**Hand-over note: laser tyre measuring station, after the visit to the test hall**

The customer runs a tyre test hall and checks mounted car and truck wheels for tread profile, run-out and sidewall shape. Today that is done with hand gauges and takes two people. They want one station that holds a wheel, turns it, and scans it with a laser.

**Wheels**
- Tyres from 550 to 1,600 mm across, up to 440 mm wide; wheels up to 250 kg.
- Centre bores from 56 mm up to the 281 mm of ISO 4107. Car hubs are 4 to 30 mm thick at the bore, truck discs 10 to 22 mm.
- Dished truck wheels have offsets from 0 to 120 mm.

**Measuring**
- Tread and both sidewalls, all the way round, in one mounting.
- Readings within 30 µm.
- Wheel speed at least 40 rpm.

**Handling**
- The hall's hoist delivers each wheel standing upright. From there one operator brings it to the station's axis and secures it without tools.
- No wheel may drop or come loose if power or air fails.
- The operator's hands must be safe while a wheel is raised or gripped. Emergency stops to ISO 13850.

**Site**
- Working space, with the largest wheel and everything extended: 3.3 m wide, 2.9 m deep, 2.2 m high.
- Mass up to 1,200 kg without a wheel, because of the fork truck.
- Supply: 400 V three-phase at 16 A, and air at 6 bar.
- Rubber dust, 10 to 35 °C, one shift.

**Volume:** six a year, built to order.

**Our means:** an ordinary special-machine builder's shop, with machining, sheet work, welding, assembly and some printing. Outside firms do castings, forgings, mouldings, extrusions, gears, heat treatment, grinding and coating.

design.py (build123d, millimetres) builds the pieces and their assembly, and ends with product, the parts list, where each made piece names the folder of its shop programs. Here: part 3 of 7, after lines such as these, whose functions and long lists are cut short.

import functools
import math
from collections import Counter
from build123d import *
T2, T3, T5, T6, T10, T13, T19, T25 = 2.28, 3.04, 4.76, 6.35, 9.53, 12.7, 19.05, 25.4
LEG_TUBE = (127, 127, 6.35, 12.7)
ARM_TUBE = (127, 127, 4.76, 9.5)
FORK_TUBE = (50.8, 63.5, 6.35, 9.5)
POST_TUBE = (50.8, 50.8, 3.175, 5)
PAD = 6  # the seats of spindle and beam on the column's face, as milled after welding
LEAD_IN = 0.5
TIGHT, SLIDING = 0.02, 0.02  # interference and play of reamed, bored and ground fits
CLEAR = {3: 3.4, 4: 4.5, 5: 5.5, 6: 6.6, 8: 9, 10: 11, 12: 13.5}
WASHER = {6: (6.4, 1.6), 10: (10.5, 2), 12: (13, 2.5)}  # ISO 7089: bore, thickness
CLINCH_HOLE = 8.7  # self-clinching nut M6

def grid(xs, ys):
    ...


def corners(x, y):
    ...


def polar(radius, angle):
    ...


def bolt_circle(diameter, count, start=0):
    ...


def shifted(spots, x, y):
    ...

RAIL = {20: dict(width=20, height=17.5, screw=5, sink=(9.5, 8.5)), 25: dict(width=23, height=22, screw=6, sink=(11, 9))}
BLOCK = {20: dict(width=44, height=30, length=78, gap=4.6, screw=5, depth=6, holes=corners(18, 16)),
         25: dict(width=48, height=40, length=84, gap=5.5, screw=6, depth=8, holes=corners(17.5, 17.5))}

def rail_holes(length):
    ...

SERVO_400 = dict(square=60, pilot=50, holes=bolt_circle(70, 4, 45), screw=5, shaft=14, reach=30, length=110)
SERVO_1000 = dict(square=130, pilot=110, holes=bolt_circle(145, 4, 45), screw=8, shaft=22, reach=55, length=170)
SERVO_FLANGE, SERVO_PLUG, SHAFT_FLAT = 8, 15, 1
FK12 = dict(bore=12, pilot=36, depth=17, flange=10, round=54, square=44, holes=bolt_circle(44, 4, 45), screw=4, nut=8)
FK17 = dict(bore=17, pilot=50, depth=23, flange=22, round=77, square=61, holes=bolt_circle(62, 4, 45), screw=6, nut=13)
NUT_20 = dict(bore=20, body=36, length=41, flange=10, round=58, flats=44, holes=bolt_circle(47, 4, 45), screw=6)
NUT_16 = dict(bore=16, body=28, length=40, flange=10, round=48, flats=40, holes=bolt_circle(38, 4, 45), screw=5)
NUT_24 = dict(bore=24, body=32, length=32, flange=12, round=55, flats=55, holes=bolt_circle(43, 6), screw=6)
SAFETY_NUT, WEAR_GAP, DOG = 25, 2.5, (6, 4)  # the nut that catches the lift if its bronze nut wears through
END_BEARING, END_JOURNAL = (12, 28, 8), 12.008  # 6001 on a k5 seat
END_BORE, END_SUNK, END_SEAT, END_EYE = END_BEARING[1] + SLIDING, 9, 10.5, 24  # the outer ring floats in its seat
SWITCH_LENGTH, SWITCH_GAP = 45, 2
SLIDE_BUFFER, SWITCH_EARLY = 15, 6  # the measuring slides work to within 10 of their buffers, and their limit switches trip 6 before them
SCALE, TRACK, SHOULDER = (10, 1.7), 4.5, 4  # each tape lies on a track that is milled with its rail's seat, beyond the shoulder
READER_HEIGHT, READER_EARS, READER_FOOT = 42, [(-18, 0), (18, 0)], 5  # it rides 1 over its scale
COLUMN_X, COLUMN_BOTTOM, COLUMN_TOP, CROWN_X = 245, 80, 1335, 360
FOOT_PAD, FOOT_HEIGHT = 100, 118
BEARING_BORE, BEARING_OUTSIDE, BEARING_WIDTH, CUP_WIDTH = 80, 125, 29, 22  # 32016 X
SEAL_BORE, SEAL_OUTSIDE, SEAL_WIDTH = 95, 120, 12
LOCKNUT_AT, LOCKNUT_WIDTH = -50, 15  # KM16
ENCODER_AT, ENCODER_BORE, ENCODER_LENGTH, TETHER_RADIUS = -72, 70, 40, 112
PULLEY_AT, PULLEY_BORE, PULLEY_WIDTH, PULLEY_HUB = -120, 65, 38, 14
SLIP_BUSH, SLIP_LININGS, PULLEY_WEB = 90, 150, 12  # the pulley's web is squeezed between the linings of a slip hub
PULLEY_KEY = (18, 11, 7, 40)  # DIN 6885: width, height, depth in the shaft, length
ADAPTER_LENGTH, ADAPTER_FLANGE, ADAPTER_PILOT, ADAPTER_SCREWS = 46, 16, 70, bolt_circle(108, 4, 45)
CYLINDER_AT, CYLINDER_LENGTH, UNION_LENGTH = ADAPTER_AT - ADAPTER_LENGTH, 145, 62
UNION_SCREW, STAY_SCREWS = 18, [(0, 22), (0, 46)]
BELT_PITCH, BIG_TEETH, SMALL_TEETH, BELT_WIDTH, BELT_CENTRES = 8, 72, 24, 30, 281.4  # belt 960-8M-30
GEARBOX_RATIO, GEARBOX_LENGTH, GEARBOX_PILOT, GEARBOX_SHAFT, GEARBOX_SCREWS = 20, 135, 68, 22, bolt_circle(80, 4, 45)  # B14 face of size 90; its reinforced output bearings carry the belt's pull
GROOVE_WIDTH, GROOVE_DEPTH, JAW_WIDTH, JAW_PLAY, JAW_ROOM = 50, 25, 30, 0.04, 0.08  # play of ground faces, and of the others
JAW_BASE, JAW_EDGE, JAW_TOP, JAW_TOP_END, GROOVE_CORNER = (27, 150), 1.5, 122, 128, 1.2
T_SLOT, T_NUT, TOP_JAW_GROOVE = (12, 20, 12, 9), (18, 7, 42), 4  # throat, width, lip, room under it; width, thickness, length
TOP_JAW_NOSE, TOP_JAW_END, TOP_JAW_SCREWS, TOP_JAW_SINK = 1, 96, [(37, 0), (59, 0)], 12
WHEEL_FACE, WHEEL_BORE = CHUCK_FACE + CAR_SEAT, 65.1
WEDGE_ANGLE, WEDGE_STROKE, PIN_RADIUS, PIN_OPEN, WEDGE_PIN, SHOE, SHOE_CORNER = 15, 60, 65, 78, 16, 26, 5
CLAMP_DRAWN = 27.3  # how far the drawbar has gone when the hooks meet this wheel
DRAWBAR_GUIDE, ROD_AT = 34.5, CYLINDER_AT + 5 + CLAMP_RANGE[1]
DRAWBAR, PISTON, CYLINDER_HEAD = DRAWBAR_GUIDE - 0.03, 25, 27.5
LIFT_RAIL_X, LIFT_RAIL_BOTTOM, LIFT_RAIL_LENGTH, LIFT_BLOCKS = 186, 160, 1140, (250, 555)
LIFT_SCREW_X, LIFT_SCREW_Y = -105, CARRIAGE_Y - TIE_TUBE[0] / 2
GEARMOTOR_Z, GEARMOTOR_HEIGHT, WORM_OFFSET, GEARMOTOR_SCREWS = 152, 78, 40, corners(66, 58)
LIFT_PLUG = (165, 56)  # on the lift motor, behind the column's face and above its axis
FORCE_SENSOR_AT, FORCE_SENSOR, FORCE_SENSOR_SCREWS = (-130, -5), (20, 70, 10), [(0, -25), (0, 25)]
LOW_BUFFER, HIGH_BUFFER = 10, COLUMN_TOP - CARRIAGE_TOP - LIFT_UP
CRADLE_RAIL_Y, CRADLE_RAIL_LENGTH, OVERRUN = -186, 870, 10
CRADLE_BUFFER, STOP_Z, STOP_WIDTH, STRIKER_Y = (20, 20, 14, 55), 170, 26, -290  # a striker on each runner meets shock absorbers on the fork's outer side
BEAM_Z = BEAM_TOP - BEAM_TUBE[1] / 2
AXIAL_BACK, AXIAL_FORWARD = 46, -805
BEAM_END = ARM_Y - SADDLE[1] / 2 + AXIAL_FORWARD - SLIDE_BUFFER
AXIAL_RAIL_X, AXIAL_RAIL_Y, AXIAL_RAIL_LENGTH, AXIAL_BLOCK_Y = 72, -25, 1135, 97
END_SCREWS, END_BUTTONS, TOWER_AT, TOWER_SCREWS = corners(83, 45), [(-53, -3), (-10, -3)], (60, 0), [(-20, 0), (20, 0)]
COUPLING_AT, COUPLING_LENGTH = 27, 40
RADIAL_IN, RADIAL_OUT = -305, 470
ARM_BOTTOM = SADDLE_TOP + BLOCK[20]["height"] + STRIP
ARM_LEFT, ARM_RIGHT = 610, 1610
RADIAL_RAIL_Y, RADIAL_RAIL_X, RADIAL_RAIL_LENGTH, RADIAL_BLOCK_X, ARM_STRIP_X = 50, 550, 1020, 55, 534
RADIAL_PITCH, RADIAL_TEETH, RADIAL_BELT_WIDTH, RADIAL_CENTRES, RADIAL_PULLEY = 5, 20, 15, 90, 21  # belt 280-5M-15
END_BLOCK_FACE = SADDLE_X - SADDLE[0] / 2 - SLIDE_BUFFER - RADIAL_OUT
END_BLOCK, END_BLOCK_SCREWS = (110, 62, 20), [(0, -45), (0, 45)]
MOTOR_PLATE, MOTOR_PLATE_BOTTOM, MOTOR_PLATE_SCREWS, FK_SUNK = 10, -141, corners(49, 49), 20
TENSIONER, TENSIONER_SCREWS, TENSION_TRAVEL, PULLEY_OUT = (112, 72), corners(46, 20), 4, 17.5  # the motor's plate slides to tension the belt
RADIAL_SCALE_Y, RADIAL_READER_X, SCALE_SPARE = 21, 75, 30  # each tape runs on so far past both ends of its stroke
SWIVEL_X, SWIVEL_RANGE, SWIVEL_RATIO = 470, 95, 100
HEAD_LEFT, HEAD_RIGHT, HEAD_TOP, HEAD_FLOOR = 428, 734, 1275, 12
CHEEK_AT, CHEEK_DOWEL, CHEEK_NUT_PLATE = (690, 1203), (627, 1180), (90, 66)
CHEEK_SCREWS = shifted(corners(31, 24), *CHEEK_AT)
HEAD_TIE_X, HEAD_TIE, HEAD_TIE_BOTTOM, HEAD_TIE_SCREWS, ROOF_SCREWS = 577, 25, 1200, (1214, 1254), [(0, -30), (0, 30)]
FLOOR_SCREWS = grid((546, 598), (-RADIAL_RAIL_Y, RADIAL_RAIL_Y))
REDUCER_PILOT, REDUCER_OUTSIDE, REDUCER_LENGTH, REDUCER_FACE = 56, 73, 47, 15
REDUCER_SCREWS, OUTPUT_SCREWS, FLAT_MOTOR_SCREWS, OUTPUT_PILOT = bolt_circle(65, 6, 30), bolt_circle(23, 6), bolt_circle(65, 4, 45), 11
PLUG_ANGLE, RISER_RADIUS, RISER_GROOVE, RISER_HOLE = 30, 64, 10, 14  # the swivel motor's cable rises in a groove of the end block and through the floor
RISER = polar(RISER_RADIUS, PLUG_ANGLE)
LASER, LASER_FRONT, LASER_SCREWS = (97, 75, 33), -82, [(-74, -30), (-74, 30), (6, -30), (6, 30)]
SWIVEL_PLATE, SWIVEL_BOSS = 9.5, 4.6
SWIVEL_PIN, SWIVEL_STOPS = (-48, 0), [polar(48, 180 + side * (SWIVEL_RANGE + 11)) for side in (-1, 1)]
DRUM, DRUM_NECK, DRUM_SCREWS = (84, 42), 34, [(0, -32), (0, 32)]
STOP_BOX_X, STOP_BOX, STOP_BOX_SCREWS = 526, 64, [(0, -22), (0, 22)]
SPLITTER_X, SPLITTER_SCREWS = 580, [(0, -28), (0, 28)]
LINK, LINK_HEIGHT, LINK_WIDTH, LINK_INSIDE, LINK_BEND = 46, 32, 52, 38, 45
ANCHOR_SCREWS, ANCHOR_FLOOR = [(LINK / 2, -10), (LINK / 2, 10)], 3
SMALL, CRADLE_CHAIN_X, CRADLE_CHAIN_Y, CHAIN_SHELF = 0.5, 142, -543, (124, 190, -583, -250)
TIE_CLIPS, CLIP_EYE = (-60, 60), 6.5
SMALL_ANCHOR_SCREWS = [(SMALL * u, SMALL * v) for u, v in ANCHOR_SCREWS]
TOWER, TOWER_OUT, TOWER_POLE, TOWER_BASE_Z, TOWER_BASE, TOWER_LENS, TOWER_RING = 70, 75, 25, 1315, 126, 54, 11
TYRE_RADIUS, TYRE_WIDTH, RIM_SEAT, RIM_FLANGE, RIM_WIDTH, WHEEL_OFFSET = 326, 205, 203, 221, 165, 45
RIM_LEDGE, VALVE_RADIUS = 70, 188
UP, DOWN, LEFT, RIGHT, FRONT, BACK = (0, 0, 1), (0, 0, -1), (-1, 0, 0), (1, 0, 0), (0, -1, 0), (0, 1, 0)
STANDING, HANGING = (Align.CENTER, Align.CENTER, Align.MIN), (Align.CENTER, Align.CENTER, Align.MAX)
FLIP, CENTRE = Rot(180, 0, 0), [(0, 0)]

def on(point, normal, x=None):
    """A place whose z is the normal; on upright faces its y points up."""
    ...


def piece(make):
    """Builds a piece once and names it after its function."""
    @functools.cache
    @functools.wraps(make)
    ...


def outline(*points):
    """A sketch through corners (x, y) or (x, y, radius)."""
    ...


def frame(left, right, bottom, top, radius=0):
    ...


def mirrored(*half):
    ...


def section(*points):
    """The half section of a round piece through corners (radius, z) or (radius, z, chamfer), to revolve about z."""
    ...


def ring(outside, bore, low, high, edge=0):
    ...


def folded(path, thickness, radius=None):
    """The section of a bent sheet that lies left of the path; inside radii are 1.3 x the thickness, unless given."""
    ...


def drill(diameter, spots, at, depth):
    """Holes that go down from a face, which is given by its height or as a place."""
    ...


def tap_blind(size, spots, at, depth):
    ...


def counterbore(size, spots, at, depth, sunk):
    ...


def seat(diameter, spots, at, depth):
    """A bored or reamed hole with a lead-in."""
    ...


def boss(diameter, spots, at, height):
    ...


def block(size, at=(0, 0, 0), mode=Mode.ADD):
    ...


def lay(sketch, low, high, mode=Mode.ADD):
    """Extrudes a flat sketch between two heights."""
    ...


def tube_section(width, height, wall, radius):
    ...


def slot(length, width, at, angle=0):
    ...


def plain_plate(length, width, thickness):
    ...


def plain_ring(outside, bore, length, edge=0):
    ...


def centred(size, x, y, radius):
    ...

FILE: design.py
@piece
def make_head_floor():
    """Its origin lies on the swivel axis."""
    half, floor = ARM_TUBE[0] / 2, HEAD_FLOOR
    with BuildPart() as plate:
        lay(frame(HEAD_LEFT - SWIVEL_X, ARM_LEFT - 2 - SWIVEL_X, -half, half), 0, floor)
        seat(REDUCER_PILOT, CENTRE, FLIP, floor)
        drill(CLEAR[4], REDUCER_SCREWS, floor, floor)
        drill(CLEAR[6], shifted(FLOOR_SCREWS, -SWIVEL_X, 0) + shifted(END_BLOCK_SCREWS, END_BLOCK_FACE - END_BLOCK[2] / 2 - SWIVEL_X, 0), floor, floor)
        drill(4, shifted(SPLITTER_SCREWS, SPLITTER_X - SWIVEL_X, 0), floor, floor)
        seat(5 - TIGHT, SWIVEL_STOPS, floor, floor)
        drill(RISER_HOLE, [RISER], floor, floor)
    return plate.part


@piece
def make_head_cheek():
    lower = ARM_BOTTOM + HEAD_FLOOR
    with BuildPart() as cheek:
        lay(outline((HEAD_LEFT, ARM_BOTTOM), (HEAD_RIGHT, ARM_BOTTOM, 8), (HEAD_RIGHT, HEAD_TOP, 12), (505, HEAD_TOP, 4), (507, 1246, 10), (529, 1233, 14),
                    (535, 1205, 6), (590, 1204, 14), (606, 1180, 12), (522, lower + 2, 60), (HEAD_LEFT, lower)), 0, T6)
        drill(CLEAR[8], CHEEK_SCREWS, T6, T6)
        drill(CLEAR[6], grid([HEAD_TIE_X], HEAD_TIE_SCREWS), T6, T6)
        seat(8 - TIGHT, [CHEEK_DOWEL], T6, T6)
    return cheek.part


@piece
def make_head_tie():
    half, height = ARM_TUBE[0] / 2, HEAD_TOP - T6 - HEAD_TIE_BOTTOM
    with BuildPart() as tie:
        block((HEAD_TIE, 2 * half, height))
        for y, side in ((-half, FRONT), (half, BACK)):
            tap_blind(6, grid([0], [z - HEAD_TIE_BOTTOM for z in HEAD_TIE_SCREWS]), on((0, y, 0), side), 14)
        tap_blind(6, ROOF_SCREWS, height, 14)
    return tie.part


@piece
def make_head_roof():
    half = ARM_TUBE[0] / 2 - 0.5
    with BuildPart() as roof:
        lay(frame(HEAD_LEFT - SWIVEL_X, HEAD_RIGHT - 14 - SWIVEL_X, -half, half, 6), 0, T6)
        drill(CLEAR[6], shifted(ROOF_SCREWS, HEAD_TIE_X - SWIVEL_X, 0), T6, T6)
        drill(CLEAR[4], DRUM_SCREWS + shifted(STOP_BOX_SCREWS, STOP_BOX_X - SWIVEL_X, 0), T6, T6)
        drill(DRUM_NECK + 0.5, CENTRE, T6, T6)
        drill(14, [(STOP_BOX_X - SWIVEL_X, 0)], T6, T6)
    return roof.part


@piece
def make_cable_drum():
    """It leads the laser's cable along the swivel axis: its neck is the bush in the roof, and its mouth a trumpet."""
    outside, height = DRUM
    with BuildPart() as drum:
        revolve(section((26, 0), (outside / 2, 0, 3), (outside / 2, height), (DRUM_NECK / 2, height), (DRUM_NECK / 2, height + T6, LEAD_IN), (13, height + T6, 2), (13, 22)))
        tap_blind(4, DRUM_SCREWS, height, 12)
    return drum.part


@piece
def make_swivel_plate():
    top = SWIVEL_BOSS + SWIVEL_PLATE
    with BuildPart() as plate:
        lay(frame(LASER_FRONT - 8, 35, -40, 40, 10), SWIVEL_BOSS, top)
        boss(31, CENTRE, 0, SWIVEL_BOSS)
        counterbore(4, OUTPUT_SCREWS, top, top, 4.5)
        seat(OUTPUT_PILOT, CENTRE, FLIP, top)
        drill(4, LASER_SCREWS, top, SWIVEL_PLATE)
        seat(5 - TIGHT, [SWIVEL_PIN], top, SWIVEL_PLATE)
    return plate.part


@piece
def make_cable_bracket():
    """It sits on the laser, under its rear screws; x runs to the rear, z along the arm."""
    with BuildPart() as bracket:
        lay(folded([(-42, 40), (-42, 0), (40, 0)], T2), -22, 32)
        drill(CLEAR[4], [(y, x) for x, y in LASER_SCREWS[2:]], on((0, 0, 0), FRONT), T2)
        drill(5.5, [(0, 28), (14, 28)], on((-42, 0, 0), LEFT, UP), T2)  # for a cable tie
    return bracket.part


# ---------------------------------------------------------------- standard parts

STANDARD = {
    "Foot nut": "ISO4032 M20", "Housing screw": "ISO4762 M12x40", "Nose screw": "ISO4762 M10x30", "Cap screw": "ISO4762 M6x25", "Tether screw": "ISO4762 M6x10",
    "Adapter screw, thread lock": "ISO4762 M8x30", "Adapter set screw": "ISO4026 M6x12", "Eye bolt nut": "ISO4032 M16", "Stay screw": "ISO4762 M6x12", "Union screw": "ISO4762 M8x16",
    "Gearbox screw": "ISO7380 M6x20", "Spindle motor screw": "ISO4762 M8x20", "Drive plate screw": "ISO4762 M10x30", "Drive plate washer": "ISO7089 M10",
    "Pinion set screw, thread lock": "ISO4026 M6x12", "Gearbox set screw, thread lock": "ISO4026 M6x8", "Encoder set screw, thread lock": "ISO4026 M4x10",
    "Chuck screw": "ISO4762 M12x100", "Chuck cover screw, thread lock": "ISO10642 M10x30", "Draw screw, thread lock": "ISO4762 M12x50",
    "Top jaw screw": "ISO4762 M10x50", "Force sensor screw": "ISO4762 M6x25", "Small anchor screw, thread lock": "ISO7380 M3x6",
    "Wedge pin": "ISO8734 16x60", "Lift rail screw": "ISO4762 M6x20", "Carriage screw": "ISO4762 M6x25", "Gearmotor screw": "ISO4762 M8x20",
    "Lift nut screw": "ISO4762 M6x20", "Thrust bracket screw": "ISO4762 M12x40", "Thrust bearing screw": "ISO4762 M6x35",
    "Cradle rail screw": "ISO4762 M5x16", "Switch nut": "ISO4035 M12x1", "Runner screw": "ISO7380 M5x25", "Stiffener screw": "ISO7380 M6x20",
    "Upright screw": "ISO7380 M6x20", "Wear strip screw": "ISO7380 M6x25", "Grip screw": "ISO7380 M6x20", "Button plate screw": "ISO7380 M3x8",
    "Hood screw": "ISO7380 M8x16", "Duct screw": "ISO7380 M6x20", "Duct nut": "CLINCH M6", "Door screw": "ISO7380 M6x16", "Cover screw": "ISO7380 M6x12",
    "Beam screw": "ISO4762 M12x40", "Beam washer": "ISO7089 M12", "Beam dowel": "ISO2338 10x30", "Axial rail screw": "ISO4762 M6x20", "End plate screw": "ISO7380 M8x25",
    "Axial bearing screw": "ISO4762 M4x20", "Bracket screw": "ISO4762 M6x45", "Axial motor screw": "ISO4762 M5x16", "Coupling set screw, thread lock": "ISO4026 M4x10",
    "Axial nut screw": "ISO4762 M6x20", "Tower screw": "ISO4762 M5x20", "Tray screw": "ISO7380 M6x10", "Saddle screw": "ISO4762 M6x30",
    "Radial block screw": "ISO4762 M5x30", "Nut housing screw": "ISO4762 M5x25", "Reader screw": "ISO4762 M4x12", "Post screw, thread lock": "ISO4762 M6x16",
    "Carrier screw, thread lock": "ISO4762 M5x12", "Radial rail screw": "ISO4762 M5x16", "Radial nut screw": "ISO4762 M5x20", "Radial bearing screw": "ISO4762 M4x16",
    "Radial motor screw": "ISO4762 M5x14", "Tensioner screw": "ISO4762 M6x16", "Tensioner washer": "ISO7089 M6",
    "Motor plate screw": "ISO4762 M6x20", "Motor pulley set screw, thread lock": "ISO4026 M4x6", "Screw pulley set screw, thread lock": "ISO4026 M4x6",
    "Belt cover screw": "ISO7380 M4x12", "Floor screw": "ISO4762 M6x20", "End block screw": "ISO4762 M6x25", "Cheek screw, thread lock": "ISO7380 M8x20",
    "Cheek dowel": "ISO2338 8x12", "Head tie screw": "ISO7380 M6x16", "Roof screw": "ISO7380 M6x16", "Drum screw": "ISO7380 M4x16",
    "Stop box screw": "ISO7380 M4x16", "Reducer screw": "ISO4762 M4x20", "Swivel motor screw": "ISO4762 M4x12", "Swivel plate screw, thread lock": "ISO4762 M4x16",
    "Laser screw": "ISO4762 M4x40", "Cable bracket screw": "ISO4762 M4x45", "Swivel pin": "ISO8734 5x16", "Swivel stop pin": "ISO8734 5x16",
    "Splitter screw": "ISO4762 M4x25", "Anchor screw, thread lock": "ISO7380 M4x8", "Anchor bolt": "ISO7380 M4x12", "Anchor nut": "ISO10511 M4",
    "Panel screw": "ISO4762 M8x16", "Drive screw": "ISO7380 M4x8", "Din rail screw": "ISO7380 M4x6", "Valve rail screw": "ISO7380 M4x6",
    "Inlet screw": "ISO7380 M5x16", "Regulator screw": "ISO7380 M5x16", "Fan screw": "ISO7380 M4x12",
    "Earth screw": "ISO4762 M6x10", "Earth bolt": "ISO7380 M6x10", "Earth nut": "ISO4032 M6",
}
CAP_HEAD = {4: (7, 3), 5: (8.5, 4), 6: (10, 5), 8: (13, 6), 10: (16, 8), 12: (18, 10)}  # head, key
BUTTON_HEAD = {3: (5.7, 1.65, 2), 4: (7.6, 2.2, 2.5), 5: (9.5, 2.75, 3), 6: (10.5, 3.3, 4), 8: (14, 4.4, 5), 10: (17.5, 5.5, 6)}  # head, height, key
NUT = {"ISO4032 M6": (10, 5.2), "ISO4032 M16": (24, 14.8), "ISO4032 M20": (30, 18), "ISO4035 M12x1": (18, 6), "ISO10511 M4": (7, 3.2)}  # spanner, height


def hexagon(across):
    with BuildSketch(mode=Mode.PRIVATE) as sketch:
        RegularPolygon(across / 2, 6, major_radius=False)
    return sketch.sketch


def standard_size(name):
    kind, size = STANDARD[name].split()
    return kind, *[int(n) for n in (size.lstrip("M") + "x0").split("x")[:2]]


@functools.cache
def standard(name):
    kind, d, length = standard_size(name)
    r, tip = d / 2, min(0.6, 0.12 * d)
    shank = [(0, -length), (r, -length, tip)]
    with BuildPart() as part:
        if kind == "ISO4762":
            head, key = CAP_HEAD[d]
            revolve(section(*shank, (r, 0), (head / 2, 0), (head / 2, d, 0.09 * d), (0, d)))
            lay(hexagon(key), 0.45 * d, d, Mode.SUBTRACT)
        elif kind == "ISO7380":
            head, height, key = BUTTON_HEAD[d]
            with BuildSketch(Plane.XZ):
                with BuildLine():
                    Polyline((0.36 * d, height), (0, height), (0, -length), (r - tip, -length), (r, tip - length), (r, 0), (head / 2, 0), (head / 2, 0.15 * height))
                    RadiusArc((head / 2, 0.15 * height), (0.36 * d, height), -0.6 * head)
                make_face()
            revolve()
            lay(hexagon(key), 0.4 * height, height, Mode.SUBTRACT)
        elif kind == "ISO10642":
            revolve(section(*shank, (r, -0.62 * d), (1.12 * d, 0), (0, 0)))
            lay(hexagon(BUTTON_HEAD[d][2]), -0.4 * d, 0, Mode.SUBTRACT)
        elif kind == "ISO4026":
            revolve(section(*shank, (r, 0), (0, 0)))
            lay(hexagon(r), -0.45 * d, 0, Mode.SUBTRACT)
        elif kind in ("ISO2338", "ISO8734"):
            revolve(ring(d, 0, 0, length, tip))
        elif kind == "ISO7089":
            revolve(ring(2 * d, WASHER[d][0], 0, WASHER[d][1]))
        elif kind == "CLINCH":
            revolve(section((r, -0.9), (CLINCH_HOLE / 2, -0.9), (CLINCH_HOLE / 2, 0), (5.5, 0), (5.5, 4), (r, 4)))
        else:
            flats, height = NUT[STANDARD[name]]
            edge = 0.06 * flats
            revolve(section((r, 0), (0.49 * flats, 0), (0.59 * flats, edge), (0.59 * flats, height - edge), (0.49 * flats, height), (r, height)))
            lay(hexagon(flats), 0, height, Mode.INTERSECT)
            if kind == "ISO10511":
                revolve(section((r, height), (0.47 * flats, height), (0.4 * flats, 1.25 * d), (r, 1.25 * d)))
    part.part.label = name
    return part.part


# ---------------------------------------------------------------- bought units, drawn to their outer sizes


def rail_section(size, play=0):
    half, height = RAIL[size]["width"] / 2 + play, RAIL[size]["height"]
    return mirrored((half, 0), (half, 0.3 * height + play), (half - 2.5, 0.42 * height + play), (half - 2.5, 0.62 * height - play), (half, 0.74 * height - play),
                    (half, height - 1.5 + play), (half - 1.5, height + play))


def rail(size, length):
    with BuildPart() as part:
        extrude(Plane.YZ * rail_section(size), amount=length, dir=RIGHT)
        drill(RAIL[size]["screw"] + 1, rail_holes(length), RAIL[size]["height"], RAIL[size]["height"])
        drill(RAIL[size]["sink"][0], rail_holes(length), RAIL[size]["height"], RAIL[size]["sink"][1])
    return part.part


def rail_block(size):
    b = BLOCK[size]
    with BuildPart() as part:
        block((b["length"] - 26, b["width"], b["height"] - b["gap"]), (0, 0, b["gap"]))
        block((b["length"], b["width"] - 1, b["height"] - b["gap"] - 1), (0, 0, b["gap"]))
        extrude(Plane.YZ * rail_section(size, 0.03), amount=b["length"], both=True, mode=Mode.SUBTRACT)
        drill(b["screw"], b["holes"], b["height"], b["depth"])
    return part.part


def flatten(diameter, low, high):
    """The flat of a shaft along z, on its +y side."""
    lay(frame(-diameter, diameter, diameter / 2 - SHAFT_FLAT, diameter), low, high, Mode.SUBTRACT)


def servo(s):
    half = s["square"] / 2
    with BuildPart() as motor:
        lay(frame(-half, half, -half, half, 4), -s["length"], 0)
        drill(2.6 * s["screw"], s["holes"], -SERVO_FLANGE, s["length"])
        lay(frame(-half, half, -half, half) - Rot(0, 0, 45) * centred((2.1 * half, 2.1 * half), 0, 0, 0), -s["length"], -SERVO_FLANGE, Mode.SUBTRACT)
        drill(CLEAR[s["screw"]], s["holes"], 0, SERVO_FLANGE)
        boss(s["pilot"] - 0.02, CENTRE, 0, 3)
        boss(18, CENTRE, -s["length"] - SERVO_PLUG, SERVO_PLUG)
        drill(s["shaft"] + 0.1, CENTRE, 3, s["length"] - 12)
        drill(half + 0.6, CENTRE, -20, s["length"] - 55)
    return motor.part


def servo_rotor(s):
    with BuildPart() as rotor:
        revolve(ring(s["shaft"], 0, 16 - s["length"], s["reach"], LEAD_IN))
        revolve(ring(s["square"] / 2, 0, 35.05 - s["length"], -20.05))
        flatten(s["shaft"], 8, s["reach"])
    return rotor.part


def fixed_bearing(f):
    with BuildPart() as unit:
        boss(f["round"], CENTRE, 0, f["flange"])
        lay(centred((f["square"], f["square"]), 0, 0, 0), 0, f["flange"], Mode.INTERSECT)
        boss(f["pilot"] - 0.02, CENTRE, -f["depth"], f["depth"])
        drill(CLEAR[f["screw"]], f["holes"], f["flange"], f["flange"])
        drill(f["bore"] + 8.1, CENTRE, f["flange"], f["flange"] + f["depth"])
        drill(f["pilot"] - 8, CENTRE, 3, f["depth"] - 1)
    return unit.part


def fixed_bearing_rings(f):
    with BuildPart() as rings:
        revolve(ring(f["bore"] + 8, f["bore"], -f["depth"], f["flange"] + 0.5))
        revolve(ring(f["pilot"] - 8.1, f["bore"], 4.02 - f["depth"], 2.98))
    return rings.part


def lock_nut(f):
    bore = f["bore"]
    with BuildPart() as nut:
        revolve(ring(bore + 10, bore, 0, f["nut"], LEAD_IN))
        lay(centred((bore + 7, bore + 7), 0, 0, 0), 0, f["nut"], Mode.INTERSECT)
    return nut.part


def screw_nut(n):
    with BuildPart() as nut:
        boss(n["round"], CENTRE, 0, n["flange"])
        lay(centred((2 * n["round"], n["flats"]), 0, 0, 0), 0, n["flange"], Mode.INTERSECT)
        revolve(section((0, 0), (0, -n["length"]), (n["body"] / 2 - 0.02, -n["length"], LEAD_IN), (n["body"] / 2 - 0.02, 0)))
        drill(n["bore"] + 0.04, CENTRE, n["flange"], n["flange"] + n["length"])
        drill(CLEAR[n["screw"]], n["holes"], n["flange"], n["flange"])
    return nut.part


def ball_screw(diameter, far, stub):
    """z = 0 is the seat of its fixed bearing, and far the face of its floating one; the thread is drawn plain."""
    r, depth, journal = diameter / 2, FK12["depth"], END_JOURNAL / 2
    with BuildPart() as screw:
        revolve(section((0, far - END_BEARING[2]), (journal, far - END_BEARING[2], LEAD_IN), (journal, far), (7.5, far), (7.5, far + 3), (r, far + 3), (r, -depth), (6, -depth),
                        (6, 21, LEAD_IN), (5, 21), (5, stub, LEAD_IN), (0, stub)))
        flatten(10, 25, stub)
    return screw.part


def buffer(diameter, height, stud, length=None):
    end = -(length or 2 * stud)
    with BuildPart() as part:
        revolve(section((0, end), (stud / 2, end, 0.4), (stud / 2, 0), (diameter / 2, 0), (diameter / 2, height, 1.5), (0, height)))
    return part.part


def limit_switch(length):
    with BuildPart() as part:
        revolve(section((0, -length), (4, -length), (4, 5 - length), (6, 5 - length), (6, 0, LEAD_IN), (0, 0)))
    return part.part


def tube_plug(tube, thickness):
    width, height, wall, radius = tube
    with BuildPart() as plug:
        lay(centred(tube, 0, 0, radius), 0, thickness)
        chamfer(plug.edges().group_by(Axis.Z)[-1], thickness / 3)
        lay(tube_section(width - 2 * wall, height - 2 * wall, 2, radius - wall + 0.3), -18, 0)
    return plug.part


def pitch_radius(pitch, teeth):
    return pitch * teeth / 2 / math.pi


def tip_radius(pitch, teeth):
    return round(pitch_radius(pitch, teeth) - {5: 0.57, 8: 0.69}[pitch], 2)


def toothed(pitch, teeth, low, high):
    radius = tip_radius(pitch, teeth)
    with BuildSketch(mode=Mode.PRIVATE) as wheel:
        Circle(radius)
        with PolarLocations(radius - 0.1 * pitch, teeth):
            Circle(0.32 * pitch, mode=Mode.SUBTRACT)
    lay(wheel.sketch, low, high)


def flanged_pulley(pitch, teeth, width, bore, set_screw, key=0):
    radius = tip_radius(pitch, teeth)
    with BuildPart() as pulley:
        toothed(pitch, teeth, 2, width - 2)
        for low in (0, width - 2):
            boss(2 * radius + 5, CENTRE, low, 2)
        drill(bore, CENTRE, width, width)
        drill(set_screw, CENTRE, on((0, radius, width / 2), BACK), radius)
        if key:
            lay(frame(-key / 2, key / 2, -bore / 2 - 0.45 * key, 0), 0, width, Mode.SUBTRACT)
    return pulley.part


def belt(first, second, centres, width, back):
    """Round pulleys of these radii at y = 0 and y = -centres; its teeth are left out."""
    lean = math.degrees(math.asin((first - second) / centres))
    with BuildPart() as band:
        with BuildSketch():
            for grow, mode in ((back, Mode.ADD), (0, Mode.SUBTRACT)):
                a, b = polar(first + grow, -lean), shifted([polar(second + grow, -lean)], 0, -centres)[0]
                with BuildLine():
                    ThreePointArc(a, (0, first + grow), (-a[0], a[1]))
                    Line((-a[0], a[1]), (-b[0], b[1]))
                    ThreePointArc((-b[0], b[1]), (0, -centres - second - grow), b)
                    Line(b, a)
                make_face(mode=mode)
        extrude(amount=width / 2, both=True)
    return band.part


def grommet(hole, wall):
    r = hole / 2
    with BuildPart() as part:
        revolve(section((r - 2, 2), (r + 3, 2, 1), (r + 3, 0), (r, 0), (r, -wall), (r + 0.6, -wall), (r - 0.5, -wall - 2), (r - 2, -wall - 2)))
    return part.part


def button(thread, bezel, cap, height):
    """It stands on the panel at z = 0, with its contacts behind."""
    with BuildPart() as part:
        revolve(section((0, -34), (thread / 2 - 1, -34), (thread / 2 - 1, -14), (thread / 2, -14), (thread / 2, 0), (bezel / 2, 0), (bezel / 2, 6, 1), (0, 6)))
        revolve(ring(min(cap, bezel) - 4, 0, 6, height - 2))
        revolve(ring(cap, 0, height - cap / 4, height, cap / 10))
    return part.part


@piece
def make_levelling_foot():
    r = FOOT_PAD / 2
    with BuildPart() as foot:
        revolve(section((0, 0), (r, 0, 1), (r, 10), (r - 6, 16), (18, 23), (14, 23), (10, 26), (10, FOOT_HEIGHT, 1.5), (0, FOOT_HEIGHT)))
        lay(hexagon(22), 26, 38)
    return foot.part


@piece
def make_leg_plug():
    return tube_plug(LEG_TUBE, 5)


@piece
def make_fork_plug():
    return tube_plug(FORK_TUBE, 4)


@piece
def make_upright_plug():
    return tube_plug(POST_TUBE, 4)


@piece
def make_eye_bolt():
    with BuildPart() as bolt:
        revolve(section((0, -27), (8, -27, 1.5), (8, 0), (17.5, 0), (17.5, 5), (10, 12), (0, 12)))
        with Locations((0, 0, 32)):
            Torus(24.5, 7, rotation=(0, 90, 0))
    return bolt.part


@piece
def make_lashing_ring():  # the ring is drawn as one with its strap
    with BuildPart() as lashing:
        lay(centred((30, 44), 0, 0, 3), 0, 5)
        extrude(Plane.YZ * mirrored((12, 0), (12, 18, 8)), amount=15, both=True)
        with Locations((0, -26, 8)):
            Torus(28, 5.5, rotation=(0, 0, -90))
    return lashing.part


@piece
def make_bearing_cup():
    with BuildPart() as cup:
        revolve(section((53, 0), (BEARING_OUTSIDE / 2, 0, 1), (BEARING_OUTSIDE / 2, CUP_WIDTH), (59, CUP_WIDTH)))
    return cup.part

@piece
def make_bearing_cone():
    with BuildPart() as cone:
        revolve(section((BEARING_BORE / 2, 0, 1), (49, 0), (49, 2), (53.5, 2), (58.95, CUP_WIDTH), (57, 24), (50, 25), (50, BEARING_WIDTH), (BEARING_BORE / 2, BEARING_WIDTH, 1)))
    return cone.part


@piece
def make_lip_seal():
    inner, outer = SEAL_BORE / 2, SEAL_OUTSIDE / 2
    with BuildPart() as seal:
        revolve(section((outer, 0), (outer, SEAL_WIDTH), (inner + 1, SEAL_WIDTH), (inner, 4), (inner, 2), (inner + 3, 2), (inner + 3, SEAL_WIDTH - 3), (outer - 3, SEAL_WIDTH - 3), (outer - 3, 0)))
    return seal.part


@piece
def make_spindle_locknut():
    with BuildPart() as nut:
        revolve(section((BEARING_BORE / 2, 0), (47.5, 0), (52.5, 3), (52.5, LOCKNUT_WIDTH, LEAD_IN), (BEARING_BORE / 2, LOCKNUT_WIDTH)))
        for k in range(4):
            lay(Rot(0, 0, 90 * k) * frame(49, 60, -4, 4), 0, LOCKNUT_WIDTH, Mode.SUBTRACT)
    return nut.part


@piece
def make_spindle_encoder():
    with BuildPart() as encoder:
        revolve(ring(128, 84.1, 0, ENCODER_LENGTH, 1))
        lay(outline((-24, 52), (24, 52), (9, TETHER_RADIUS + 9, 6), (-9, TETHER_RADIUS + 9, 6)), 0, 1.5)
        boss(16, CENTRE, on((60, 0, ENCODER_LENGTH / 2), RIGHT), 22)
        drill(100, CENTRE, 24, 8)
        drill(CLEAR[6], [(0, TETHER_RADIUS)], 1.5, 1.5)
    return encoder.part


@piece
def make_encoder_hub():
    with BuildPart() as hub:
        revolve(ring(84, ENCODER_BORE, 0, ENCODER_LENGTH + 7))
        revolve(ring(99.8, ENCODER_BORE, 16.05, 23.95))
        revolve(ring(92, ENCODER_BORE, ENCODER_LENGTH + 0.5, ENCODER_LENGTH + 7))
        drill(4, CENTRE, on((0, 46, ENCODER_LENGTH + 3.7), BACK), 12)
    return hub.part


@piece
def make_spindle_pulley():
    recess = (PULLEY_WIDTH - PULLEY_WEB) / 2
    with BuildPart() as pulley:
        toothed(BELT_PITCH, BIG_TEETH, 0, PULLEY_WIDTH)
        for top in (recess, PULLEY_WIDTH):
            drill(SLIP_LININGS + 8, CENTRE, top, recess)
        drill(SLIP_BUSH + SLIDING, CENTRE, PULLEY_WIDTH, PULLEY_WIDTH)
    return pulley.part


@piece
def make_slip_hub():
    """Flange and lining, the bush for the pulley, then lining, pressure plate, disc springs and setting nut."""
    (width, height, depth, _), length = PULLEY_KEY, PULLEY_WIDTH + PULLEY_HUB
    front, back, bore, lining = (PULLEY_WIDTH - PULLEY_WEB) / 2, (PULLEY_WIDTH + PULLEY_WEB) / 2, PULLEY_BORE / 2 + 0.01, SLIP_LININGS / 2
    with BuildPart() as hub:
        revolve(section((bore, 0, LEAD_IN), (lining, 0, 1), (lining, front), (SLIP_BUSH / 2, front), (SLIP_BUSH / 2, back), (lining, back), (lining, back + 9),
                        (lining - 4, back + 9), (lining - 4, back + 12), (56, back + 15), (56, length - 2, 1), (42.5, length - 2), (42.5, length), (bore, length)))
        lay(frame(-width / 2 - 0.02, width / 2 + 0.02, 0, PULLEY_BORE / 2 + height - depth + 0.4), 0, length, Mode.SUBTRACT)
    return hub.part


@piece
def make_pulley_key():
    width, height, _, length = PULLEY_KEY
    with BuildPart() as key:
        lay(slot(length, width, CENTRE), 0, height)
    return key.part


@piece
def make_spindle_pinion():
    return flanged_pulley(BELT_PITCH, SMALL_TEETH, PULLEY_WIDTH, GEARBOX_SHAFT, 6, 6)


@piece
def make_spindle_belt():
    return belt(tip_radius(BELT_PITCH, BIG_TEETH), tip_radius(BELT_PITCH, SMALL_TEETH), BELT_CENTRES, BELT_WIDTH, 2.6)


@piece
def make_spindle_gearbox():
    rear = Pos(0, 0, -GEARBOX_LENGTH) * FLIP
    with BuildPart() as case:
        revolve(ring(90, 0, -85, 0, 1))
        lay(centred((SERVO_1000["square"],) * 2, 0, 0, 6), -GEARBOX_LENGTH, -85)
        boss(GEARBOX_PILOT, CENTRE, 0, 3)
        drill(GEARBOX_SHAFT + 0.1, CENTRE, 3, 40)
        drill(64, CENTRE, -30, 40)
        drill(40.2, CENTRE, rear, GEARBOX_LENGTH - 65)
        drill(SERVO_1000["pilot"], CENTRE, rear, 3.5)
        drill(6, GEARBOX_SCREWS, 0, 13)
        drill(8, SERVO_1000["holes"], rear, 16)
        drill(9, CENTRE, on((0, SERVO_1000["square"] / 2, 20 - GEARBOX_LENGTH), BACK), SERVO_1000["square"] / 2)
    return case.part


@piece
def make_gearbox_output():
    with BuildPart() as output:
        revolve(ring(GEARBOX_SHAFT, 0, -31, 45, LEAD_IN))
        revolve(ring(63, 0, -69.9, -30.05))
        drill(14.2, CENTRE, -49, 21)
        block((6, 4, 28), (0, -GEARBOX_SHAFT / 2 - 0.5, 14))
    return output.part


@piece
def make_gearbox_input():
    with BuildPart() as sun:
        revolve(ring(14, 0, -72, -50))
        revolve(ring(40, 0, 4 - GEARBOX_LENGTH, -70.05))
        drill(SERVO_1000["shaft"], CENTRE, Pos(0, 0, -GEARBOX_LENGTH) * FLIP, SERVO_1000["reach"] + 1)
        drill(6, CENTRE, on((0, 20, 20 - GEARBOX_LENGTH), BACK), 20)
    return sun.part


@piece
def make_spindle_motor():
    return servo(SERVO_1000)


@piece
def make_spindle_motor_rotor():
    return servo_rotor(SERVO_1000)


@piece
def make_clamp_cylinder():
    end, floor = -CYLINDER_LENGTH, -CYLINDER_HEAD - PISTON - WEDGE_STROKE
    with BuildPart() as cylinder:
        revolve(section((17.05, 5), (ADAPTER_PILOT / 2, 5, LEAD_IN), (ADAPTER_PILOT / 2, 0), (90, 0, 3), (90, end + 18), (45, end + 1), (15, end + 1), (15, end - 20), (20, end - 20),
                        (20, end - 35), (15, end - 35), (15, end - 42), (0, end - 42), (0, floor), (80, floor), (80, -CYLINDER_HEAD), (17.05, -CYLINDER_HEAD)))
        drill(8, ADAPTER_SCREWS, 0, 17)
    return cylinder.part


@piece
def make_clamp_piston():
    face = -CYLINDER_HEAD - CLAMP_DRAWN
    with BuildPart() as piston:
        revolve(ring(159.9, 0, face - PISTON, face))
        revolve(ring(34, 0, face - 5, ROD_AT - CYLINDER_AT, LEAD_IN))
        drill(20, CENTRE, ROD_AT - CYLINDER_AT, 34)
    return piston.part


@piece
def make_stroke_sensor():  # it lies on the union and reads the piston's place
    with BuildPart() as sensor:
        lay(frame(20, 52, -12, 12, 2), 3 - UNION_LENGTH, -3)
        drill(64, CENTRE, 0, UNION_LENGTH)
        boss(12, CENTRE, on((52, 0, -UNION_LENGTH / 2), RIGHT), 12)
    return sensor.part


@piece
def make_jaw_nut():  # its tenon keys the top jaw to the T-slot
    (width, thick, length), middle, lip = T_NUT, sum(x for x, _ in TOP_JAW_SCREWS) / 2, JAW_TOP - T_SLOT[2]
    with BuildPart() as nut:
        block((length, width, thick), (middle, 0, lip - thick))
        block((length, T_SLOT[0] - 2 * JAW_PLAY, T_SLOT[2] + TOP_JAW_GROOVE - 1), (middle, 0, lip))
        drill(10, TOP_JAW_SCREWS, JAW_TOP + TOP_JAW_GROOVE, 2 * GROOVE_DEPTH)
    return nut.part


@piece
def make_grease_nipple():  # DIN 71412 A
    with BuildPart() as nipple:
        revolve(section((0, -5.5), (3, -5.5, 0.5), (3, 0), (3, 3), (2.2, 5), (3.25, 7), (2, 9.5), (0, 9.5)))
        lay(hexagon(7), 0, 3)
    return nipple.part


@piece
def make_lift_force_sensor():  # it reads the bending of the thrust bracket
    with BuildPart() as sensor:
        block(FORCE_SENSOR)
        block((FORCE_SENSOR[0], 26, 24))
        drill(CLEAR[6], FORCE_SENSOR_SCREWS, FORCE_SENSOR[2], FORCE_SENSOR[2])
    return sensor.part


@piece
def make_rotary_union():
    with BuildPart() as union:
        revolve(ring(64, 0, -UNION_LENGTH, 0, 2))
        drill(30.1, CENTRE, 0, 43)
        drill(40.2, CENTRE, -19.95, 15.1)
        for z in (-12, -42):
            boss(14, CENTRE, on((-30, 0, z), LEFT), 20)
        drill(8, [(0, UNION_SCREW)], Pos(0, 0, -UNION_LENGTH) * Rot(0, 180, 0), 15)
    return union.part


@piece
def make_wheel_rim():
    """z = 0 is its middle plane."""
    half, hub = RIM_WIDTH / 2, WHEEL_OFFSET
    with BuildPart() as rim:
        revolve(Plane.XZ * outline((WHEEL_BORE / 2, hub), (75, hub), (95, hub + 16, 20), (178, half - 16, 10), (178, 20), (174, -5), (196, -30), (196, -half - 3), (212, -half - 11, 4),
                                   (RIM_FLANGE, -half - 11, 3), (RIM_FLANGE, -half - 3, 2), (RIM_SEAT + 6, -half, 5), (RIM_SEAT, -half), (RIM_SEAT, -28), (182, -3), (185, 40),
                                   (RIM_SEAT, half - 24), (RIM_SEAT, half), (RIM_SEAT + 6, half, 5), (RIM_FLANGE, half + 3, 2), (RIM_FLANGE, half + 12, 3), (208, half + 10, 8),
                                   (150, half + 13, 300), (70, half + 2, 60), (WHEEL_BORE / 2, half - 4, 3)))
        for k in range(5):
            turn = Rot(0, 0, 90 + 72 * k)
            for window, flare in (([(82, -14, 12), (177, -21, 8), (177, 21, 8), (82, 14, 12)], 0), ([(88, 0, 8), (172, -42, 10), (179, 0, 120), (172, 42, 10)], 36)):
                lay(turn * Rot(0, 0, flare) * outline(*window), hub, half + 20, Mode.SUBTRACT)
            for mouth, flare in (([(140, -18), (197, -22.5, 5), (197, 22.5, 5), (140, 18)], 0), ([(140, -25.5), (191, -51, 6), (200, 0, 150), (191, 51, 6), (140, 25.5)], 36)):
                lay(turn * Rot(0, 0, flare) * outline(*mouth), RIM_LEDGE, half + 20, Mode.SUBTRACT)  # each window runs out over the well to the rim's lip
        drill(15, bolt_circle(120, 5, 90), half + 20, 60)
        drill(29, bolt_circle(120, 5, 90), half + 20, half + 20 - hub - 14)
    return rim.part


@piece
def make_tyre():
    half, r, bead = TYRE_WIDTH / 2, TYRE_RADIUS, RIM_WIDTH / 2
    outer = [(RIM_SEAT, bead), (RIM_SEAT + 8, bead - 0.2), (RIM_FLANGE + 3, bead + 2.5, 10), (266, half + 5, 75), (r - 3, half - 14, 24), (r, 40, 300)]
    inner = [(r - 15, half - 24, 18), (266, half - 4, 65), (RIM_FLANGE, bead - 12), (RIM_SEAT, bead - 15)]
    with BuildPart() as tyre:
        revolve(Plane.XZ * outline(*outer, *[(p[0], -p[1], *p[2:]) for p in outer[::-1] + inner[::-1]], *inner))
        for z in (-52, -18, 18, 52):
            revolve(ring(2 * r + 2, 2 * r - 15, z - 4.5, z + 4.5), mode=Mode.SUBTRACT)
    return tyre.part


@piece
def make_tyre_valve():  # its foot in the rim is left out
    with BuildPart() as valve:
        revolve(section((0, 0), (7.5, 0), (4.5, 14), (4.5, 26, 1), (0, 26)))
    return valve.part


@piece
def make_lift_rail():
    return rail(25, LIFT_RAIL_LENGTH)


@piece
def make_lift_block():
    return rail_block(25)


@piece
def make_cradle_rail():
    return rail(20, CRADLE_RAIL_LENGTH)


@piece
def make_cradle_block():
    return rail_block(20)


@piece
def make_lift_gearmotor():
    """Its output lies on z; its servo motor, 80 square, reaches back into the column."""
    half, wall, worm = GEARMOTOR_HEIGHT / 2, -LIFT_SCREW_Y, on((WORM_OFFSET, 0, 0), BACK)
    with BuildPart() as unit:
        revolve(ring(90, 0, -half, half, 4))
        for diameter, low, high in ((56, -55, wall), (105, wall, wall + 35)):
            boss(diameter, CENTRE, worm * Pos(0, 0, low), high - low)
        extrude(Plane(worm * Pos(0, 0, wall + 35)) * centred((80, 80), 0, 0, 8), amount=150)
        boss(18, [(WORM_OFFSET, wall + LIFT_PLUG[0])], 0, LIFT_PLUG[1])
        extrude(Plane(worm * Pos(0, 0, wall - 10)) * centred((152, 136), 0, 0, 10), amount=10)
        drill(CLEAR[8], GEARMOTOR_SCREWS, worm * Pos(0, 0, wall), 10)
        drill(30.1, CENTRE, half, 2 * half)
        drill(68, CENTRE, 12, 24)
    return unit.part


@piece
def make_lift_worm_wheel():  # the screw's foot slides in it on a greased key, so that all its load hangs on the thrust bracket
    half = GEARMOTOR_HEIGHT / 2
    with BuildPart() as wheel:
        revolve(ring(30, 18.02, -half, half + 1))
        revolve(ring(67, 18.02, -11.95, 11.95))
        lay(frame(-3.02, 3.02, 0, 11.8), -half, half + 1, Mode.SUBTRACT)
    return wheel.part


@piece
def make_lift_screw():
    """z = 0 is the seat of its thrust bearing; the thread is drawn plain."""
    foot, depth = GEARMOTOR_Z - COLUMN_TOP - T25, FK17["depth"]
    with BuildPart() as screw:
        revolve(section((0, foot - 35), (9, foot - 35, 1), (9, foot + 62), (12, foot + 62), (12, -depth), (8.5, -depth), (8.5, 38, 1), (0, 38)))
        block((6, 4, 50), (0, 9.5, foot - 25))
    return screw.part


@piece
def make_lift_nut():
    width, depth = DOG
    with BuildPart() as nut:
        add(screw_nut(NUT_24))
        block((2 * NUT_24["body"], width, depth + WEAR_GAP), (0, 0, -NUT_24["length"]), Mode.SUBTRACT)
    return nut.part


@piece
def make_safety_nut():  # it runs along unloaded under the lift nut, turned by two dogs
    (width, depth), outside, end = DOG, NUT_24["body"] - 0.04, -NUT_24["length"]
    with BuildPart() as nut:
        revolve(ring(outside, NUT_24["bore"] + 0.04, end - WEAR_GAP - SAFETY_NUT, end + depth, LEAD_IN))
        for side in (-1, 1):
            block((outside, outside, WEAR_GAP + depth), (0, side * (outside + width) / 2, end - WEAR_GAP), Mode.SUBTRACT)
    return nut.part


@piece
def make_thrust_bearing():
    return fixed_bearing(FK17)


@piece
def make_thrust_bearing_rings():
    return fixed_bearing_rings(FK17)


@piece
def make_lift_lock_nut():
    return lock_nut(FK17)


@piece
def make_low_buffer():
    return buffer(25, LOW_BUFFER, 6)


@piece
def make_high_buffer():
    return buffer(30, HIGH_BUFFER, 8)


@piece
def make_cradle_buffer():  # its rod is drawn pushed in
    return buffer(*CRADLE_BUFFER)


@piece
def make_radial_buffer():
    return buffer(16, SLIDE_BUFFER, 4)


@piece
def make_axial_buffer():
    return buffer(16, SLIDE_BUFFER, 4)


@piece
def make_lift_limit_switch():
    return limit_switch(SWITCH_LENGTH + 25)


@piece
def make_cradle_switch():
    return limit_switch(SWITCH_LENGTH + 25)


@piece
def make_axial_limit_switch():
    return limit_switch(SWITCH_LENGTH)


@piece
def make_radial_limit_switch():
    return limit_switch(SWITCH_LENGTH)


@piece
def make_up_button():
    return button(16, 23, 20, 10)


@piece
def make_clamp_button():
    return button(16, 23, 20, 10)


@piece
def make_down_button():
    return button(16, 23, 20, 10)


@piece
def make_second_hand_button():
    return button(16, 23, 20, 10)


@piece
def make_small_ring_nut():
    return plain_ring(21, 16, 5, LEAD_IN)


@piece
def make_emergency_stop_button():
    return button(22, 30, 40, 32)


@piece
def make_start_button():
    return button(22, 29, 24, 13)


@piece
def make_large_ring_nut():
    return plain_ring(29, 22, 7, LEAD_IN)


@piece
def make_axial_rail():
    return rail(25, AXIAL_RAIL_LENGTH)


@piece
def make_axial_block():
    return rail_block(25)


@piece
def make_axial_screw():
    return ball_screw(20, BEAM_END + PAD - END_SUNK + END_BEARING[2], COUPLING_AT + 15)


@piece
def make_axial_nut():
    return screw_nut(NUT_20)


@piece
def make_fixed_bearing():
    return fixed_bearing(FK12)


@piece
def make_fixed_bearing_rings():
    return fixed_bearing_rings(FK12)


@piece
def make_screw_lock_nut():
    return lock_nut(FK12)


@piece
def make_end_bearing_outer():
    return plain_ring(END_BEARING[1], 17.2, END_BEARING[2], 0.3)


@piece
def make_end_bearing_inner():
    return plain_ring(17.1, END_BEARING[0], END_BEARING[2])


@piece
def make_bellows_coupling():
    with BuildPart() as coupling:
        revolve(ring(32, 10, 0, COUPLING_LENGTH, LEAD_IN))
        drill(SERVO_400["shaft"], CENTRE, COUPLING_LENGTH, 24)
        for z in (13, 17, 21, 25):
            revolve(ring(34, 24, z, z + 2), mode=Mode.SUBTRACT)
        drill(4, grid([0], (6, COUPLING_LENGTH - 6)), on((0, 16, 0), BACK), 16)
    return coupling.part


@piece
def make_slide_motor():
    return servo(SERVO_400)


@piece
def make_slide_motor_rotor():
    return servo_rotor(SERVO_400)


@piece
def make_axial_scale():
    return plain_plate(SCALE[0], AXIAL_BACK - AXIAL_FORWARD + 2 * SCALE_SPARE, SCALE[1])


@piece
def make_radial_scale():
    return plain_plate(RADIAL_OUT - RADIAL_IN + 2 * SCALE_SPARE, *SCALE)


@piece
def make_scale_reader():
    with BuildPart() as reader:
        block((46, 10, READER_FOOT))
        block((26, 10, READER_HEIGHT))
        drill(CLEAR[4], READER_EARS, READER_FOOT, READER_FOOT)
    return reader.part


@piece
def make_radial_rail():
    return rail(20, RADIAL_RAIL_LENGTH)


@piece
def make_radial_block():
    return rail_block(20)


@piece
def make_radial_screw():
    return ball_screw(16, END_BLOCK_FACE - END_SUNK + END_BEARING[2] - (ARM_RIGHT + MOTOR_PLATE - FK_SUNK), FK_SUNK - MOTOR_PLATE + PULLEY_OUT + RADIAL_PULLEY)


@piece
def make_radial_nut():
    return screw_nut(NUT_16)


@piece
def make_motor_pulley():
    return flanged_pulley(RADIAL_PITCH, RADIAL_TEETH, RADIAL_PULLEY, SERVO_400["shaft"], 4)


@piece
def make_screw_pulley():
    return flanged_pulley(RADIAL_PITCH, RADIAL_TEETH, RADIAL_PULLEY, 10, 4)


@piece
def make_radial_belt():
    radius = tip_radius(RADIAL_PITCH, RADIAL_TEETH)
    return belt(radius, radius, RADIAL_CENTRES, RADIAL_BELT_WIDTH, 1.7)


@piece
def make_swivel_reducer():
    bottom = Pos(0, 0, -REDUCER_LENGTH) * FLIP
    with BuildPart() as case:
        revolve(section((15, -REDUCER_LENGTH), (REDUCER_OUTSIDE / 2, -REDUCER_LENGTH, 1), (REDUCER_OUTSIDE / 2, 0), (REDUCER_PILOT / 2 - 0.01, 0), (REDUCER_PILOT / 2 - 0.01, 13.5, LEAD_IN),
                        (19.05, 13.5), (19.05, 9), (23, 9), (23, 1), (19.05, 1), (19.05, -38), (15, -38)))
        drill(4, REDUCER_SCREWS, 0, 10)
        drill(4, FLAT_MOTOR_SCREWS, bottom, 9)
    return case.part


@piece
def make_swivel_flexspline():
    face, pilot = REDUCER_FACE, OUTPUT_PILOT / 2 - 0.01
    with BuildPart() as output:
        revolve(section((0, face + 3), (pilot, face + 3, LEAD_IN), (pilot, face), (19, face), (19, 8.97), (22.95, 8.97), (22.95, 1.03), (19, 1.03), (19, -34), (18, -34), (18, -2), (0, -2)))
        drill(4, OUTPUT_SCREWS, face, 8)
    return output.part


@piece
def make_swivel_wave_generator():
    with BuildPart() as generator:
        revolve(ring(35.8, 6.03, -33, -25))
        revolve(ring(14, 6.03, -42, -25))
    return generator.part


@piece
def make_swivel_motor():
    with BuildPart() as motor:
        revolve(section((3.05, 2), (14.99, 2), (14.99, 0), (REDUCER_OUTSIDE / 2, 0), (REDUCER_OUTSIDE / 2, -5), (28, -5), (28, -41, 2), (0, -41), (0, -30), (21, -30), (21, -10), (3.05, -10)))
        boss(12, CENTRE, on((26, 0, -34), RIGHT), 12)
        drill(CLEAR[4], FLAT_MOTOR_SCREWS, 0, 5)
    return motor.part


@piece
def make_swivel_motor_rotor():
    with BuildPart() as rotor:
        revolve(ring(41.4, 0, -29.95, -10.05))
        revolve(ring(6, 0, -12, 20, LEAD_IN))
    return rotor.part


@piece
def make_laser_sensor():
    length, width, height = LASER
    with BuildPart() as laser:
        lay(outline((LASER_FRONT, -width / 2, 3), (LASER_FRONT + length, -width / 2, 3), (LASER_FRONT + length, width / 2, 3), (LASER_FRONT, width / 2, 3)), 0, height)
        drill(12, [(0, height / 2)], on((LASER_FRONT, 0, 0), LEFT), 2)
        drill(16, [(-20, height / 2)], on((LASER_FRONT, 0, 0), LEFT), 2)
        drill(8, [(LASER_FRONT + 22, height / 2 + 4)], on((0, -width / 2, 0), FRONT), 2)
        boss(11, [(0, height / 2)], on((LASER_FRONT + length, 0, 0), RIGHT), 10)
        drill(CLEAR[4], LASER_SCREWS, height, height)
    return laser.part


@piece
def make_laser_lamp():
    return plain_ring(8, 0, 4, 1)


@piece
def make_stop_box_base():
    with BuildPart() as base:
        lay(centred((STOP_BOX, STOP_BOX), 0, 0, 6), 0, 24)
        lay(centred((STOP_BOX - 6, STOP_BOX - 6), 0, 0, 3), 10, 24, Mode.SUBTRACT)
        drill(4, STOP_BOX_SCREWS, 10, 10)
        boss(13.6, CENTRE, -T6 - 3, T6 + 3)  # cable bush
        drill(10, CENTRE, 10, T6 + 13)
    return base.part


@piece
def make_stop_box_lid():
    with BuildPart() as lid:
        lay(centred((STOP_BOX, STOP_BOX), 0, 0, 6), 24, 50)
        fillet(lid.edges().group_by(Axis.Z)[-1], 3)
        boss(28, CENTRE, 50, 18)
        lay(centred((STOP_BOX - 6, STOP_BOX - 6), 0, 0, 3), 24, 47, Mode.SUBTRACT)
        drill(20, CENTRE, 68, 21)
    return lid.part


@piece
def make_head_stop_button():
    with BuildPart() as part:
        revolve(section((0, 22), (10, 22), (10, 72), (16, 72), (16, 84, 3), (0, 84)))
    return part.part


@piece
def make_sensor_splitter():
    with BuildPart() as splitter:
        lay(centred((28, 70), 0, 0, 4), 0, 16)
        boss(10, corners(7, 12), 16, 8)
        drill(CLEAR[4], SPLITTER_SCREWS, 16, 16)
    return splitter.part


def chain_link(anchor, size=1):
    """Pins at x = 0, eyes at x = its pitch."""
    half, inner, outer, split = [size * v for v in (LINK_HEIGHT / 2, LINK_INSIDE / 2, LINK_WIDTH / 2, (LINK_INSIDE + LINK_WIDTH) / 4)]
    pitch, middle, lap, pin, floor = [size * v for v in (LINK, LINK / 2, 4, 10, ANCHOR_FLOOR)]
    with BuildPart() as link:
        for side in (-1, 1):
            for sketch, low, high in ((outline((-half, -half, half - 0.01), (middle + lap, -half), (middle + lap, half), (-half, half, half - 0.01)), inner, split - 0.1),
                                      (outline((middle - lap, -half), (pitch + half, -half, half - 0.01), (pitch + half, half, half - 0.01), (middle - lap, half)), split + 0.1, outer),
                                      (frame(middle - lap, middle + lap, -half, half), inner, outer)):
                extrude(Plane.XZ.offset(side * low) * sketch, amount=high - low, dir=(0, -side, 0))
            boss(pin, CENTRE, on((0, side * inner, 0), (0, side, 0)), outer - inner)
        drill(pin + 0.2, CENTRE, on((pitch, outer, 0), BACK), 2 * outer)
        block((size * (22 if anchor else 12), 2 * inner, floor), (middle, 0, -half))
        if anchor:
            drill(*((CLEAR[4], ANCHOR_SCREWS) if size == 1 else (CLEAR[3], SMALL_ANCHOR_SCREWS)), floor - half, floor)
        else:
            block((size * 12, 2 * inner, floor), (middle, 0, half - floor))
    return link.part


@piece
def make_small_chain_link():
    return chain_link(False, SMALL)


@piece
def make_small_chain_anchor():
    return chain_link(True, SMALL)


@piece
def make_cable_clip():  # the lead runs along x
    with BuildPart() as clip:
        block((19, 19, 2))
        block((8, 11, CLIP_EYE + 5.5))
        drill(7.4, [(0, CLIP_EYE)], on((4, 0, 0), RIGHT), 8)
    return clip.part


@piece
def make_chain_link():
    return chain_link(False)


@piece
def make_chain_anchor():
    return chain_link(True)


@piece
def make_tower_foot():
    """z = 0 lies on the beam's end plate; y points up."""
    upright = on((0, -20, TOWER_OUT), BACK)
    with BuildPart() as foot:
        revolve(section((7, 0), (27, 0), (27, 10, 2), (14, 10), (14, TOWER_OUT), (7, TOWER_OUT)))
        boss(56, CENTRE, upright, 42)
        with Locations(upright * Pos(0, 0, 42)):
            Cone(28, 17, 40, align=STANDING)
        drill(TOWER_POLE, CENTRE, upright * Pos(0, 0, 82), 50)
        drill(40, CENTRE, upright * Pos(0, 0, 34), 30)
        drill(14, CENTRE, TOWER_OUT, TOWER_OUT)
        drill(CLEAR[5], TOWER_SCREWS, 10, 10)
    return foot.part


@piece
def make_tower_pole():
    return plain_ring(TOWER_POLE, TOWER_POLE - 4, TOWER_BASE_Z - BEAM_Z + 8)


@piece
def make_tower_base():
    r = TOWER / 2
    with BuildPart() as base:
        revolve(section((TOWER_POLE / 2, 0), (r, 0, 3), (r, 50), (r + 1.5, 52), (r + 1.5, 64), (r, 66), (r, TOWER_BASE), (0, TOWER_BASE), (0, 22), (TOWER_POLE / 2, 22)))
        drill(9, bolt_circle(TOWER + 4, 12), TOWER_BASE - 4, TOWER_BASE - 74)  # flutes
    return base.part


def tower_lens():
    with BuildPart() as lens:
        revolve(ring(TOWER - 1, 0, 0, TOWER_LENS))
        for k in range(1, 6):
            revolve(ring(TOWER, TOWER - 2, TOWER_LENS * k / 6 - 0.5, TOWER_LENS * k / 6 + 0.5), mode=Mode.SUBTRACT)
    return lens.part


@piece
def make_green_light():
    return tower_lens()


@piece
def make_red_light():
    return tower_lens()


@piece
def make_blue_light():
    return tower_lens()


@piece
def make_tower_ring():
    return plain_ring(TOWER + 1, 0, TOWER_RING, 1)
